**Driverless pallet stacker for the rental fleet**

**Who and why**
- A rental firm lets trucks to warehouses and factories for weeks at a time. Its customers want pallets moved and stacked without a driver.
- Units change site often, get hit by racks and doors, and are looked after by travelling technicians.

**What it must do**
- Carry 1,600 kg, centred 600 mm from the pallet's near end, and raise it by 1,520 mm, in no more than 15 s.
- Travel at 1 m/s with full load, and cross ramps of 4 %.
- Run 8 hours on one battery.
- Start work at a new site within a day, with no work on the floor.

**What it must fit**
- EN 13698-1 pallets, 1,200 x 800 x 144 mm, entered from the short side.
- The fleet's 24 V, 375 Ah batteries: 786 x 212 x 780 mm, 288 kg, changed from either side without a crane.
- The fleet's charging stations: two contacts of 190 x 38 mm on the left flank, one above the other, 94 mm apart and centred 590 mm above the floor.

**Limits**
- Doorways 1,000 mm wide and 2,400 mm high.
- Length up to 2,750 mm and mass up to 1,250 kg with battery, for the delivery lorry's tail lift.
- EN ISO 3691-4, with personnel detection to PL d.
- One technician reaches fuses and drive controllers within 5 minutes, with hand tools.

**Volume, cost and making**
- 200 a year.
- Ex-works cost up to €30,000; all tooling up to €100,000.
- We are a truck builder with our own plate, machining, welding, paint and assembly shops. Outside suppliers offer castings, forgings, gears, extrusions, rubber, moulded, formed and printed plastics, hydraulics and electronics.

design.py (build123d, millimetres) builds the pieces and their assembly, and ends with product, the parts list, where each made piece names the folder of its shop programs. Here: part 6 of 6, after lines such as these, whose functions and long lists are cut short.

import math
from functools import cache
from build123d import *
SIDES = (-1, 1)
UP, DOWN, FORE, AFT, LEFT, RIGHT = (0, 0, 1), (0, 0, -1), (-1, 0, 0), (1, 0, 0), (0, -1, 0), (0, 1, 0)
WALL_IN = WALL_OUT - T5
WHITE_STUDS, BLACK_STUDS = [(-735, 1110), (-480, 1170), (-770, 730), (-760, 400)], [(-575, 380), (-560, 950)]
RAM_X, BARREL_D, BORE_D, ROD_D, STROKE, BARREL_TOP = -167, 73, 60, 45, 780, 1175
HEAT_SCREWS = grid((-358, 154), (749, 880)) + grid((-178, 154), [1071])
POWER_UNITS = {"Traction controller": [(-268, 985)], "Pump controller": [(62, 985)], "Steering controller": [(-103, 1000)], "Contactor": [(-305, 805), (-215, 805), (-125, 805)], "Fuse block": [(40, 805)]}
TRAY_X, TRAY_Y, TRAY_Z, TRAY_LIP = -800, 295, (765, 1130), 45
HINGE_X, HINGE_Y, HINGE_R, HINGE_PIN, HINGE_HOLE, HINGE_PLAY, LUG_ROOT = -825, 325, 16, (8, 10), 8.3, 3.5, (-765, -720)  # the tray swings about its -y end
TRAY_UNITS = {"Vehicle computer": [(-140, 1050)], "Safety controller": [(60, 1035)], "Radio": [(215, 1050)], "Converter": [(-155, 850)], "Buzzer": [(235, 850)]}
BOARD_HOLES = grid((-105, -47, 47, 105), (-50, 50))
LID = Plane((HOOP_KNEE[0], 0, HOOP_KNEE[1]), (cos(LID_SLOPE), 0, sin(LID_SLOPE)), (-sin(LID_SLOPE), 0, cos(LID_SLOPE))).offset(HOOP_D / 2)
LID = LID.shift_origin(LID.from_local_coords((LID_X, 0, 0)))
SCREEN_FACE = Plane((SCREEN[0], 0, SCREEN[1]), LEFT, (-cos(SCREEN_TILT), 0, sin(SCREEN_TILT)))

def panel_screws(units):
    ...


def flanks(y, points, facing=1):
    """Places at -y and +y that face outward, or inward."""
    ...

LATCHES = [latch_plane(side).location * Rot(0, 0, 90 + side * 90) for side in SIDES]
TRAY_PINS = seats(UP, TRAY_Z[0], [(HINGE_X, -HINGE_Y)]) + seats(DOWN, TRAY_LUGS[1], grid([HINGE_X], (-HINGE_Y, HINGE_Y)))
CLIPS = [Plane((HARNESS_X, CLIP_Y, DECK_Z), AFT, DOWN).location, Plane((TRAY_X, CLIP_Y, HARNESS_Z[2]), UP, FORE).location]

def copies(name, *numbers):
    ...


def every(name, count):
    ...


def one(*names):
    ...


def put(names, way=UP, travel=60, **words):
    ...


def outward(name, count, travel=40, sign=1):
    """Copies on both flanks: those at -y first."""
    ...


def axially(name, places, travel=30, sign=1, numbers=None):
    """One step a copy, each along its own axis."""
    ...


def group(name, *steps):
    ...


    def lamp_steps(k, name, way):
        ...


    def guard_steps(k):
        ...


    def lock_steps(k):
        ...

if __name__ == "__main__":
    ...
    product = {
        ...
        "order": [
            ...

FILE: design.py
            group("pulley head", put(one("Head block")), *outward("Head cheek", 2), put(["@pulley"], AFT, 140), put(one("Pulley pin"), LEFT, 90), put(one("Keeper screw"), LEFT, 15), put(one("Pulley circlip"), RIGHT, 10),
                  put(one("Chain guard"), UP, 20), *outward("Chain guard screw", 2, 20)),
            put(["@pulley head"], UP, 45), put(one("Head screw"), AFT, 20), put(one("Top plate")), put(every("Top screw", 4), UP, 30),
            # Flanks
            *[step for side, way, k in (("Left", LEFT, 0), ("Right", RIGHT, 1)) for colour, count in (("white", 4), ("black", 2)) for step in (
                group(f"{side} {colour} panel", put(one(f"{side} {colour} panel")), put(copies(f"{colour.title()} stud", *range(k * count + 1, (k + 1) * count + 1)), -Vector(way), 20)), put([f"@{side} {colour} panel"], way, 25))],
            *axially("Panel nut", flanks(WALL_IN, WHITE_STUDS + BLACK_STUDS, -1), 30), *outward("Panel screw", 6, 15), *[put(copies("Side stop box", k) + copies("Side stop head", k), way, 30) for k, way in ((1, LEFT), (2, RIGHT))], *[{"put": copies("Stop box screw", 2 * k - 1, 2 * k), "path": [[0, -70 * side, 0], [0, 0, 300]]} for k, side in enumerate(SIDES, 1)],
            group("charging plate", put(one("Charge block")), put(every("Charge bar", 2), LEFT, 20), put(every("Bar screw", 4), LEFT, 30),
                  put(every("Pole", 2), RIGHT, 40), put(every("Pole screw", 2), LEFT, 30), put(every("Pole bush", 2), RIGHT, 55)),
            put(["@charging plate"], LEFT, 45), put(every("Charge screw", 2), LEFT, 55), put(every("Charge nut", 2), RIGHT, 20),
            *[put(every(name, 2), RIGHT, 25) for name in ("Pole lug", "Lug washer", "Lug spring washer", "Lug screw")], *guard_steps(1), *guard_steps(2),
            {"put": one("Battery socket", "Battery plug"), "path": [[40, 0, 0], [0, -120, 0], [0, 0, 300]]}, put(every("Socket screw", 2), AFT, 45),
            # Top cover and post. The post is built and wired on the bench, and goes in and out whole through the cover's window; with the tray swung out, post and display pod each come off by themselves
            group("foot", put(one("Post foot")), put(one("Foot grommet"), DOWN, 20)), put(["@foot"]), put(every("Foot washer", 4), UP, 10), put(every("Foot screw", 4), UP, 30),
            group("pod", put(one("Display pod")), put(one("Display"), -SCREEN_FACE.z_dir, 10), put(every("Antenna", 2), UP, 20), put(every("Antenna nut", 2), DOWN, 15)),
            group("top cover", put(one("Top cover")), put(every("Screw cup", 4), LID.z_dir), put(every("Lid buffer", 2), LID.z_dir), put(["@pod"], LID.z_dir), put(every("Pod screw", 4), -LID.z_dir, 20)),
            put(["@top cover"], UP, 120), put(every("Lid washer", 4), LID.z_dir, 40), put(every("Lid screw", 4), LID.z_dir, 40),
            group("controls", put(one("Control panel")), *[put(one(f"{name} collar", f"{name} head"), FORE, 20) for name in ("Stop", "Halt", "Reset")], put(one("Stop contacts", "Halt contacts", "Reset contacts"), AFT, 20),
                  put(one("Service socket"), FORE, 30), *[put(copies("Key switch", k) + copies("Switch key", k), FORE, 30) for k in (1, 2)], put(one("Socket ring") + every("Switch ring", 2), AFT, 30)),
            group("lidar", put(one("Lidar adapter")), put(one("Lidar base", "Lidar housing", "Lidar window", "Lidar cap")), put(every("Lidar screw", 4), DOWN, 30), put(one("Upper disc"), DOWN), put(every("Adapter screw", 4), DOWN, 30),
                  put(every("Levelling bolt", 3), UP, 60), put(copies("Levelling nut", 1, 2, 3), DOWN, 50), put(copies("Levelling nut", 4, 5, 6), DOWN, 35)),
            group("post", put(one("Post")), put(["@controls"], FORE, 50), put(every("Control screw", 2), FORE, 12),
                  *outward("Lamp grommet", 2, 15), *lamp_steps(1, "Post lens-1", LEFT), *lamp_steps(2, "Post lens-2", RIGHT), *outward("Lens cap", 4, 20), *outward("Lens screw", 4, 20),
                  put(copies("Cable gland", 3), AFT, 12), put(one("Holster"), AFT, 20), put(every("Holster screw", 2), AFT, 15), put(one("Pendant", "Pendant knob", "Pendant trigger", "Pendant boot"), UP, 30),
                  put(one("Lower disc")), put(copies("Post screw", 5, 6, 7, 8), UP, 30), put(["@lidar"], UP, 30), put(copies("Levelling nut", 7, 8, 9), DOWN, 20)),
            put(["@post"], UP, 200), put(copies("Post screw", 1, 2, 3, 4), DOWN, 100),
            # Power pack and electrics
            group("power panel", put(one("Heat plate")), put([*one("Traction controller", "Pump controller", "Steering controller", "Fuse block"), *every("Contactor", 3)], FORE),
                  put(every("Power unit screw", len(panel_screws(POWER_UNITS))), FORE, 20)),
            {"put": ["@power panel"], "path": [[-60, 0, 0], [0, 90, 0], [0, 0, 48], [-400, 0, 0]]}, put(every("Heat plate screw", len(HEAT_SCREWS)), FORE, 25),
            {"put": one("Power pack"), "path": [[-92, 0, 0], [0, -70, 70], [-400, 0, 0]]}, put(every("Pack screw", 4), FORE, 30),
            group("control tray", put(one("Tray")), put(every("Standoff", len(BOARD_HOLES)) + every("Tray nut", len(panel_screws(TRAY_UNITS))) + one("Clip nut"), AFT, 15),
                  put(one(*TRAY_UNITS), FORE), put(every("Tray unit screw", len(panel_screws(TRAY_UNITS))), FORE, 20),
                  put(one("Output board"), FORE, 20), put(every("Board screw", len(BOARD_HOLES)), FORE, 15), *axially("Harness clip", CLIPS, 15, numbers=[2]), *axially("Clip screw", CLIPS, 15, numbers=[2])),
            *[{"put": one(name), "path": [[0, 0, -60], [-400, 0, 0]]} for name in ("Harness clip", "Clip screw")],
            put(["@control tray"], FORE, 60, turn={"at": [HINGE_X, -HINGE_Y, TRAY_Z[0]], "axis": UP, "angle": 90}), *axially("Hinge pin", TRAY_PINS, 25), put(one("Tray screw"), UP, 15),
            # Battery and front cover
            put(one("Battery tray", "Battery cells"), LEFT, 820), *lock_steps(1), *lock_steps(2),
            group("front cover", put(one("Front cover")), put(one("Trim band"), FORE, 20), put(one("Grille"), FORE, 20), *lamp_steps(3, "Left lens-1", AFT), *lamp_steps(4, "Right lens-1", AFT),
                  *axially("Latch plate", LATCHES, 10), *axially("Latch pad", LATCHES, 10, -1)),
            put(["@front cover"], UP, 150, turn={"at": [-1135, 0, 285], "axis": RIGHT, "angle": -10}), *axially("Latch washer", LATCHES, 10), *axially("Latch screw", LATCHES, 20),
        ],
        "show": [{"move": {"traction": 270}, "seconds": 1.2}, {"light": True, "seconds": 0.2}, {"move": {"ram": STROKE}, "seconds": 1.8}, {"move": {"ram": 60}, "seconds": 1.3},
                 {"move": {"traction": 0}, "seconds": 1}, {"move": {"steering": 95}, "seconds": 0.6}, {"move": {"steering": 0, "ram": 0}, "seconds": 0.6}],
    }
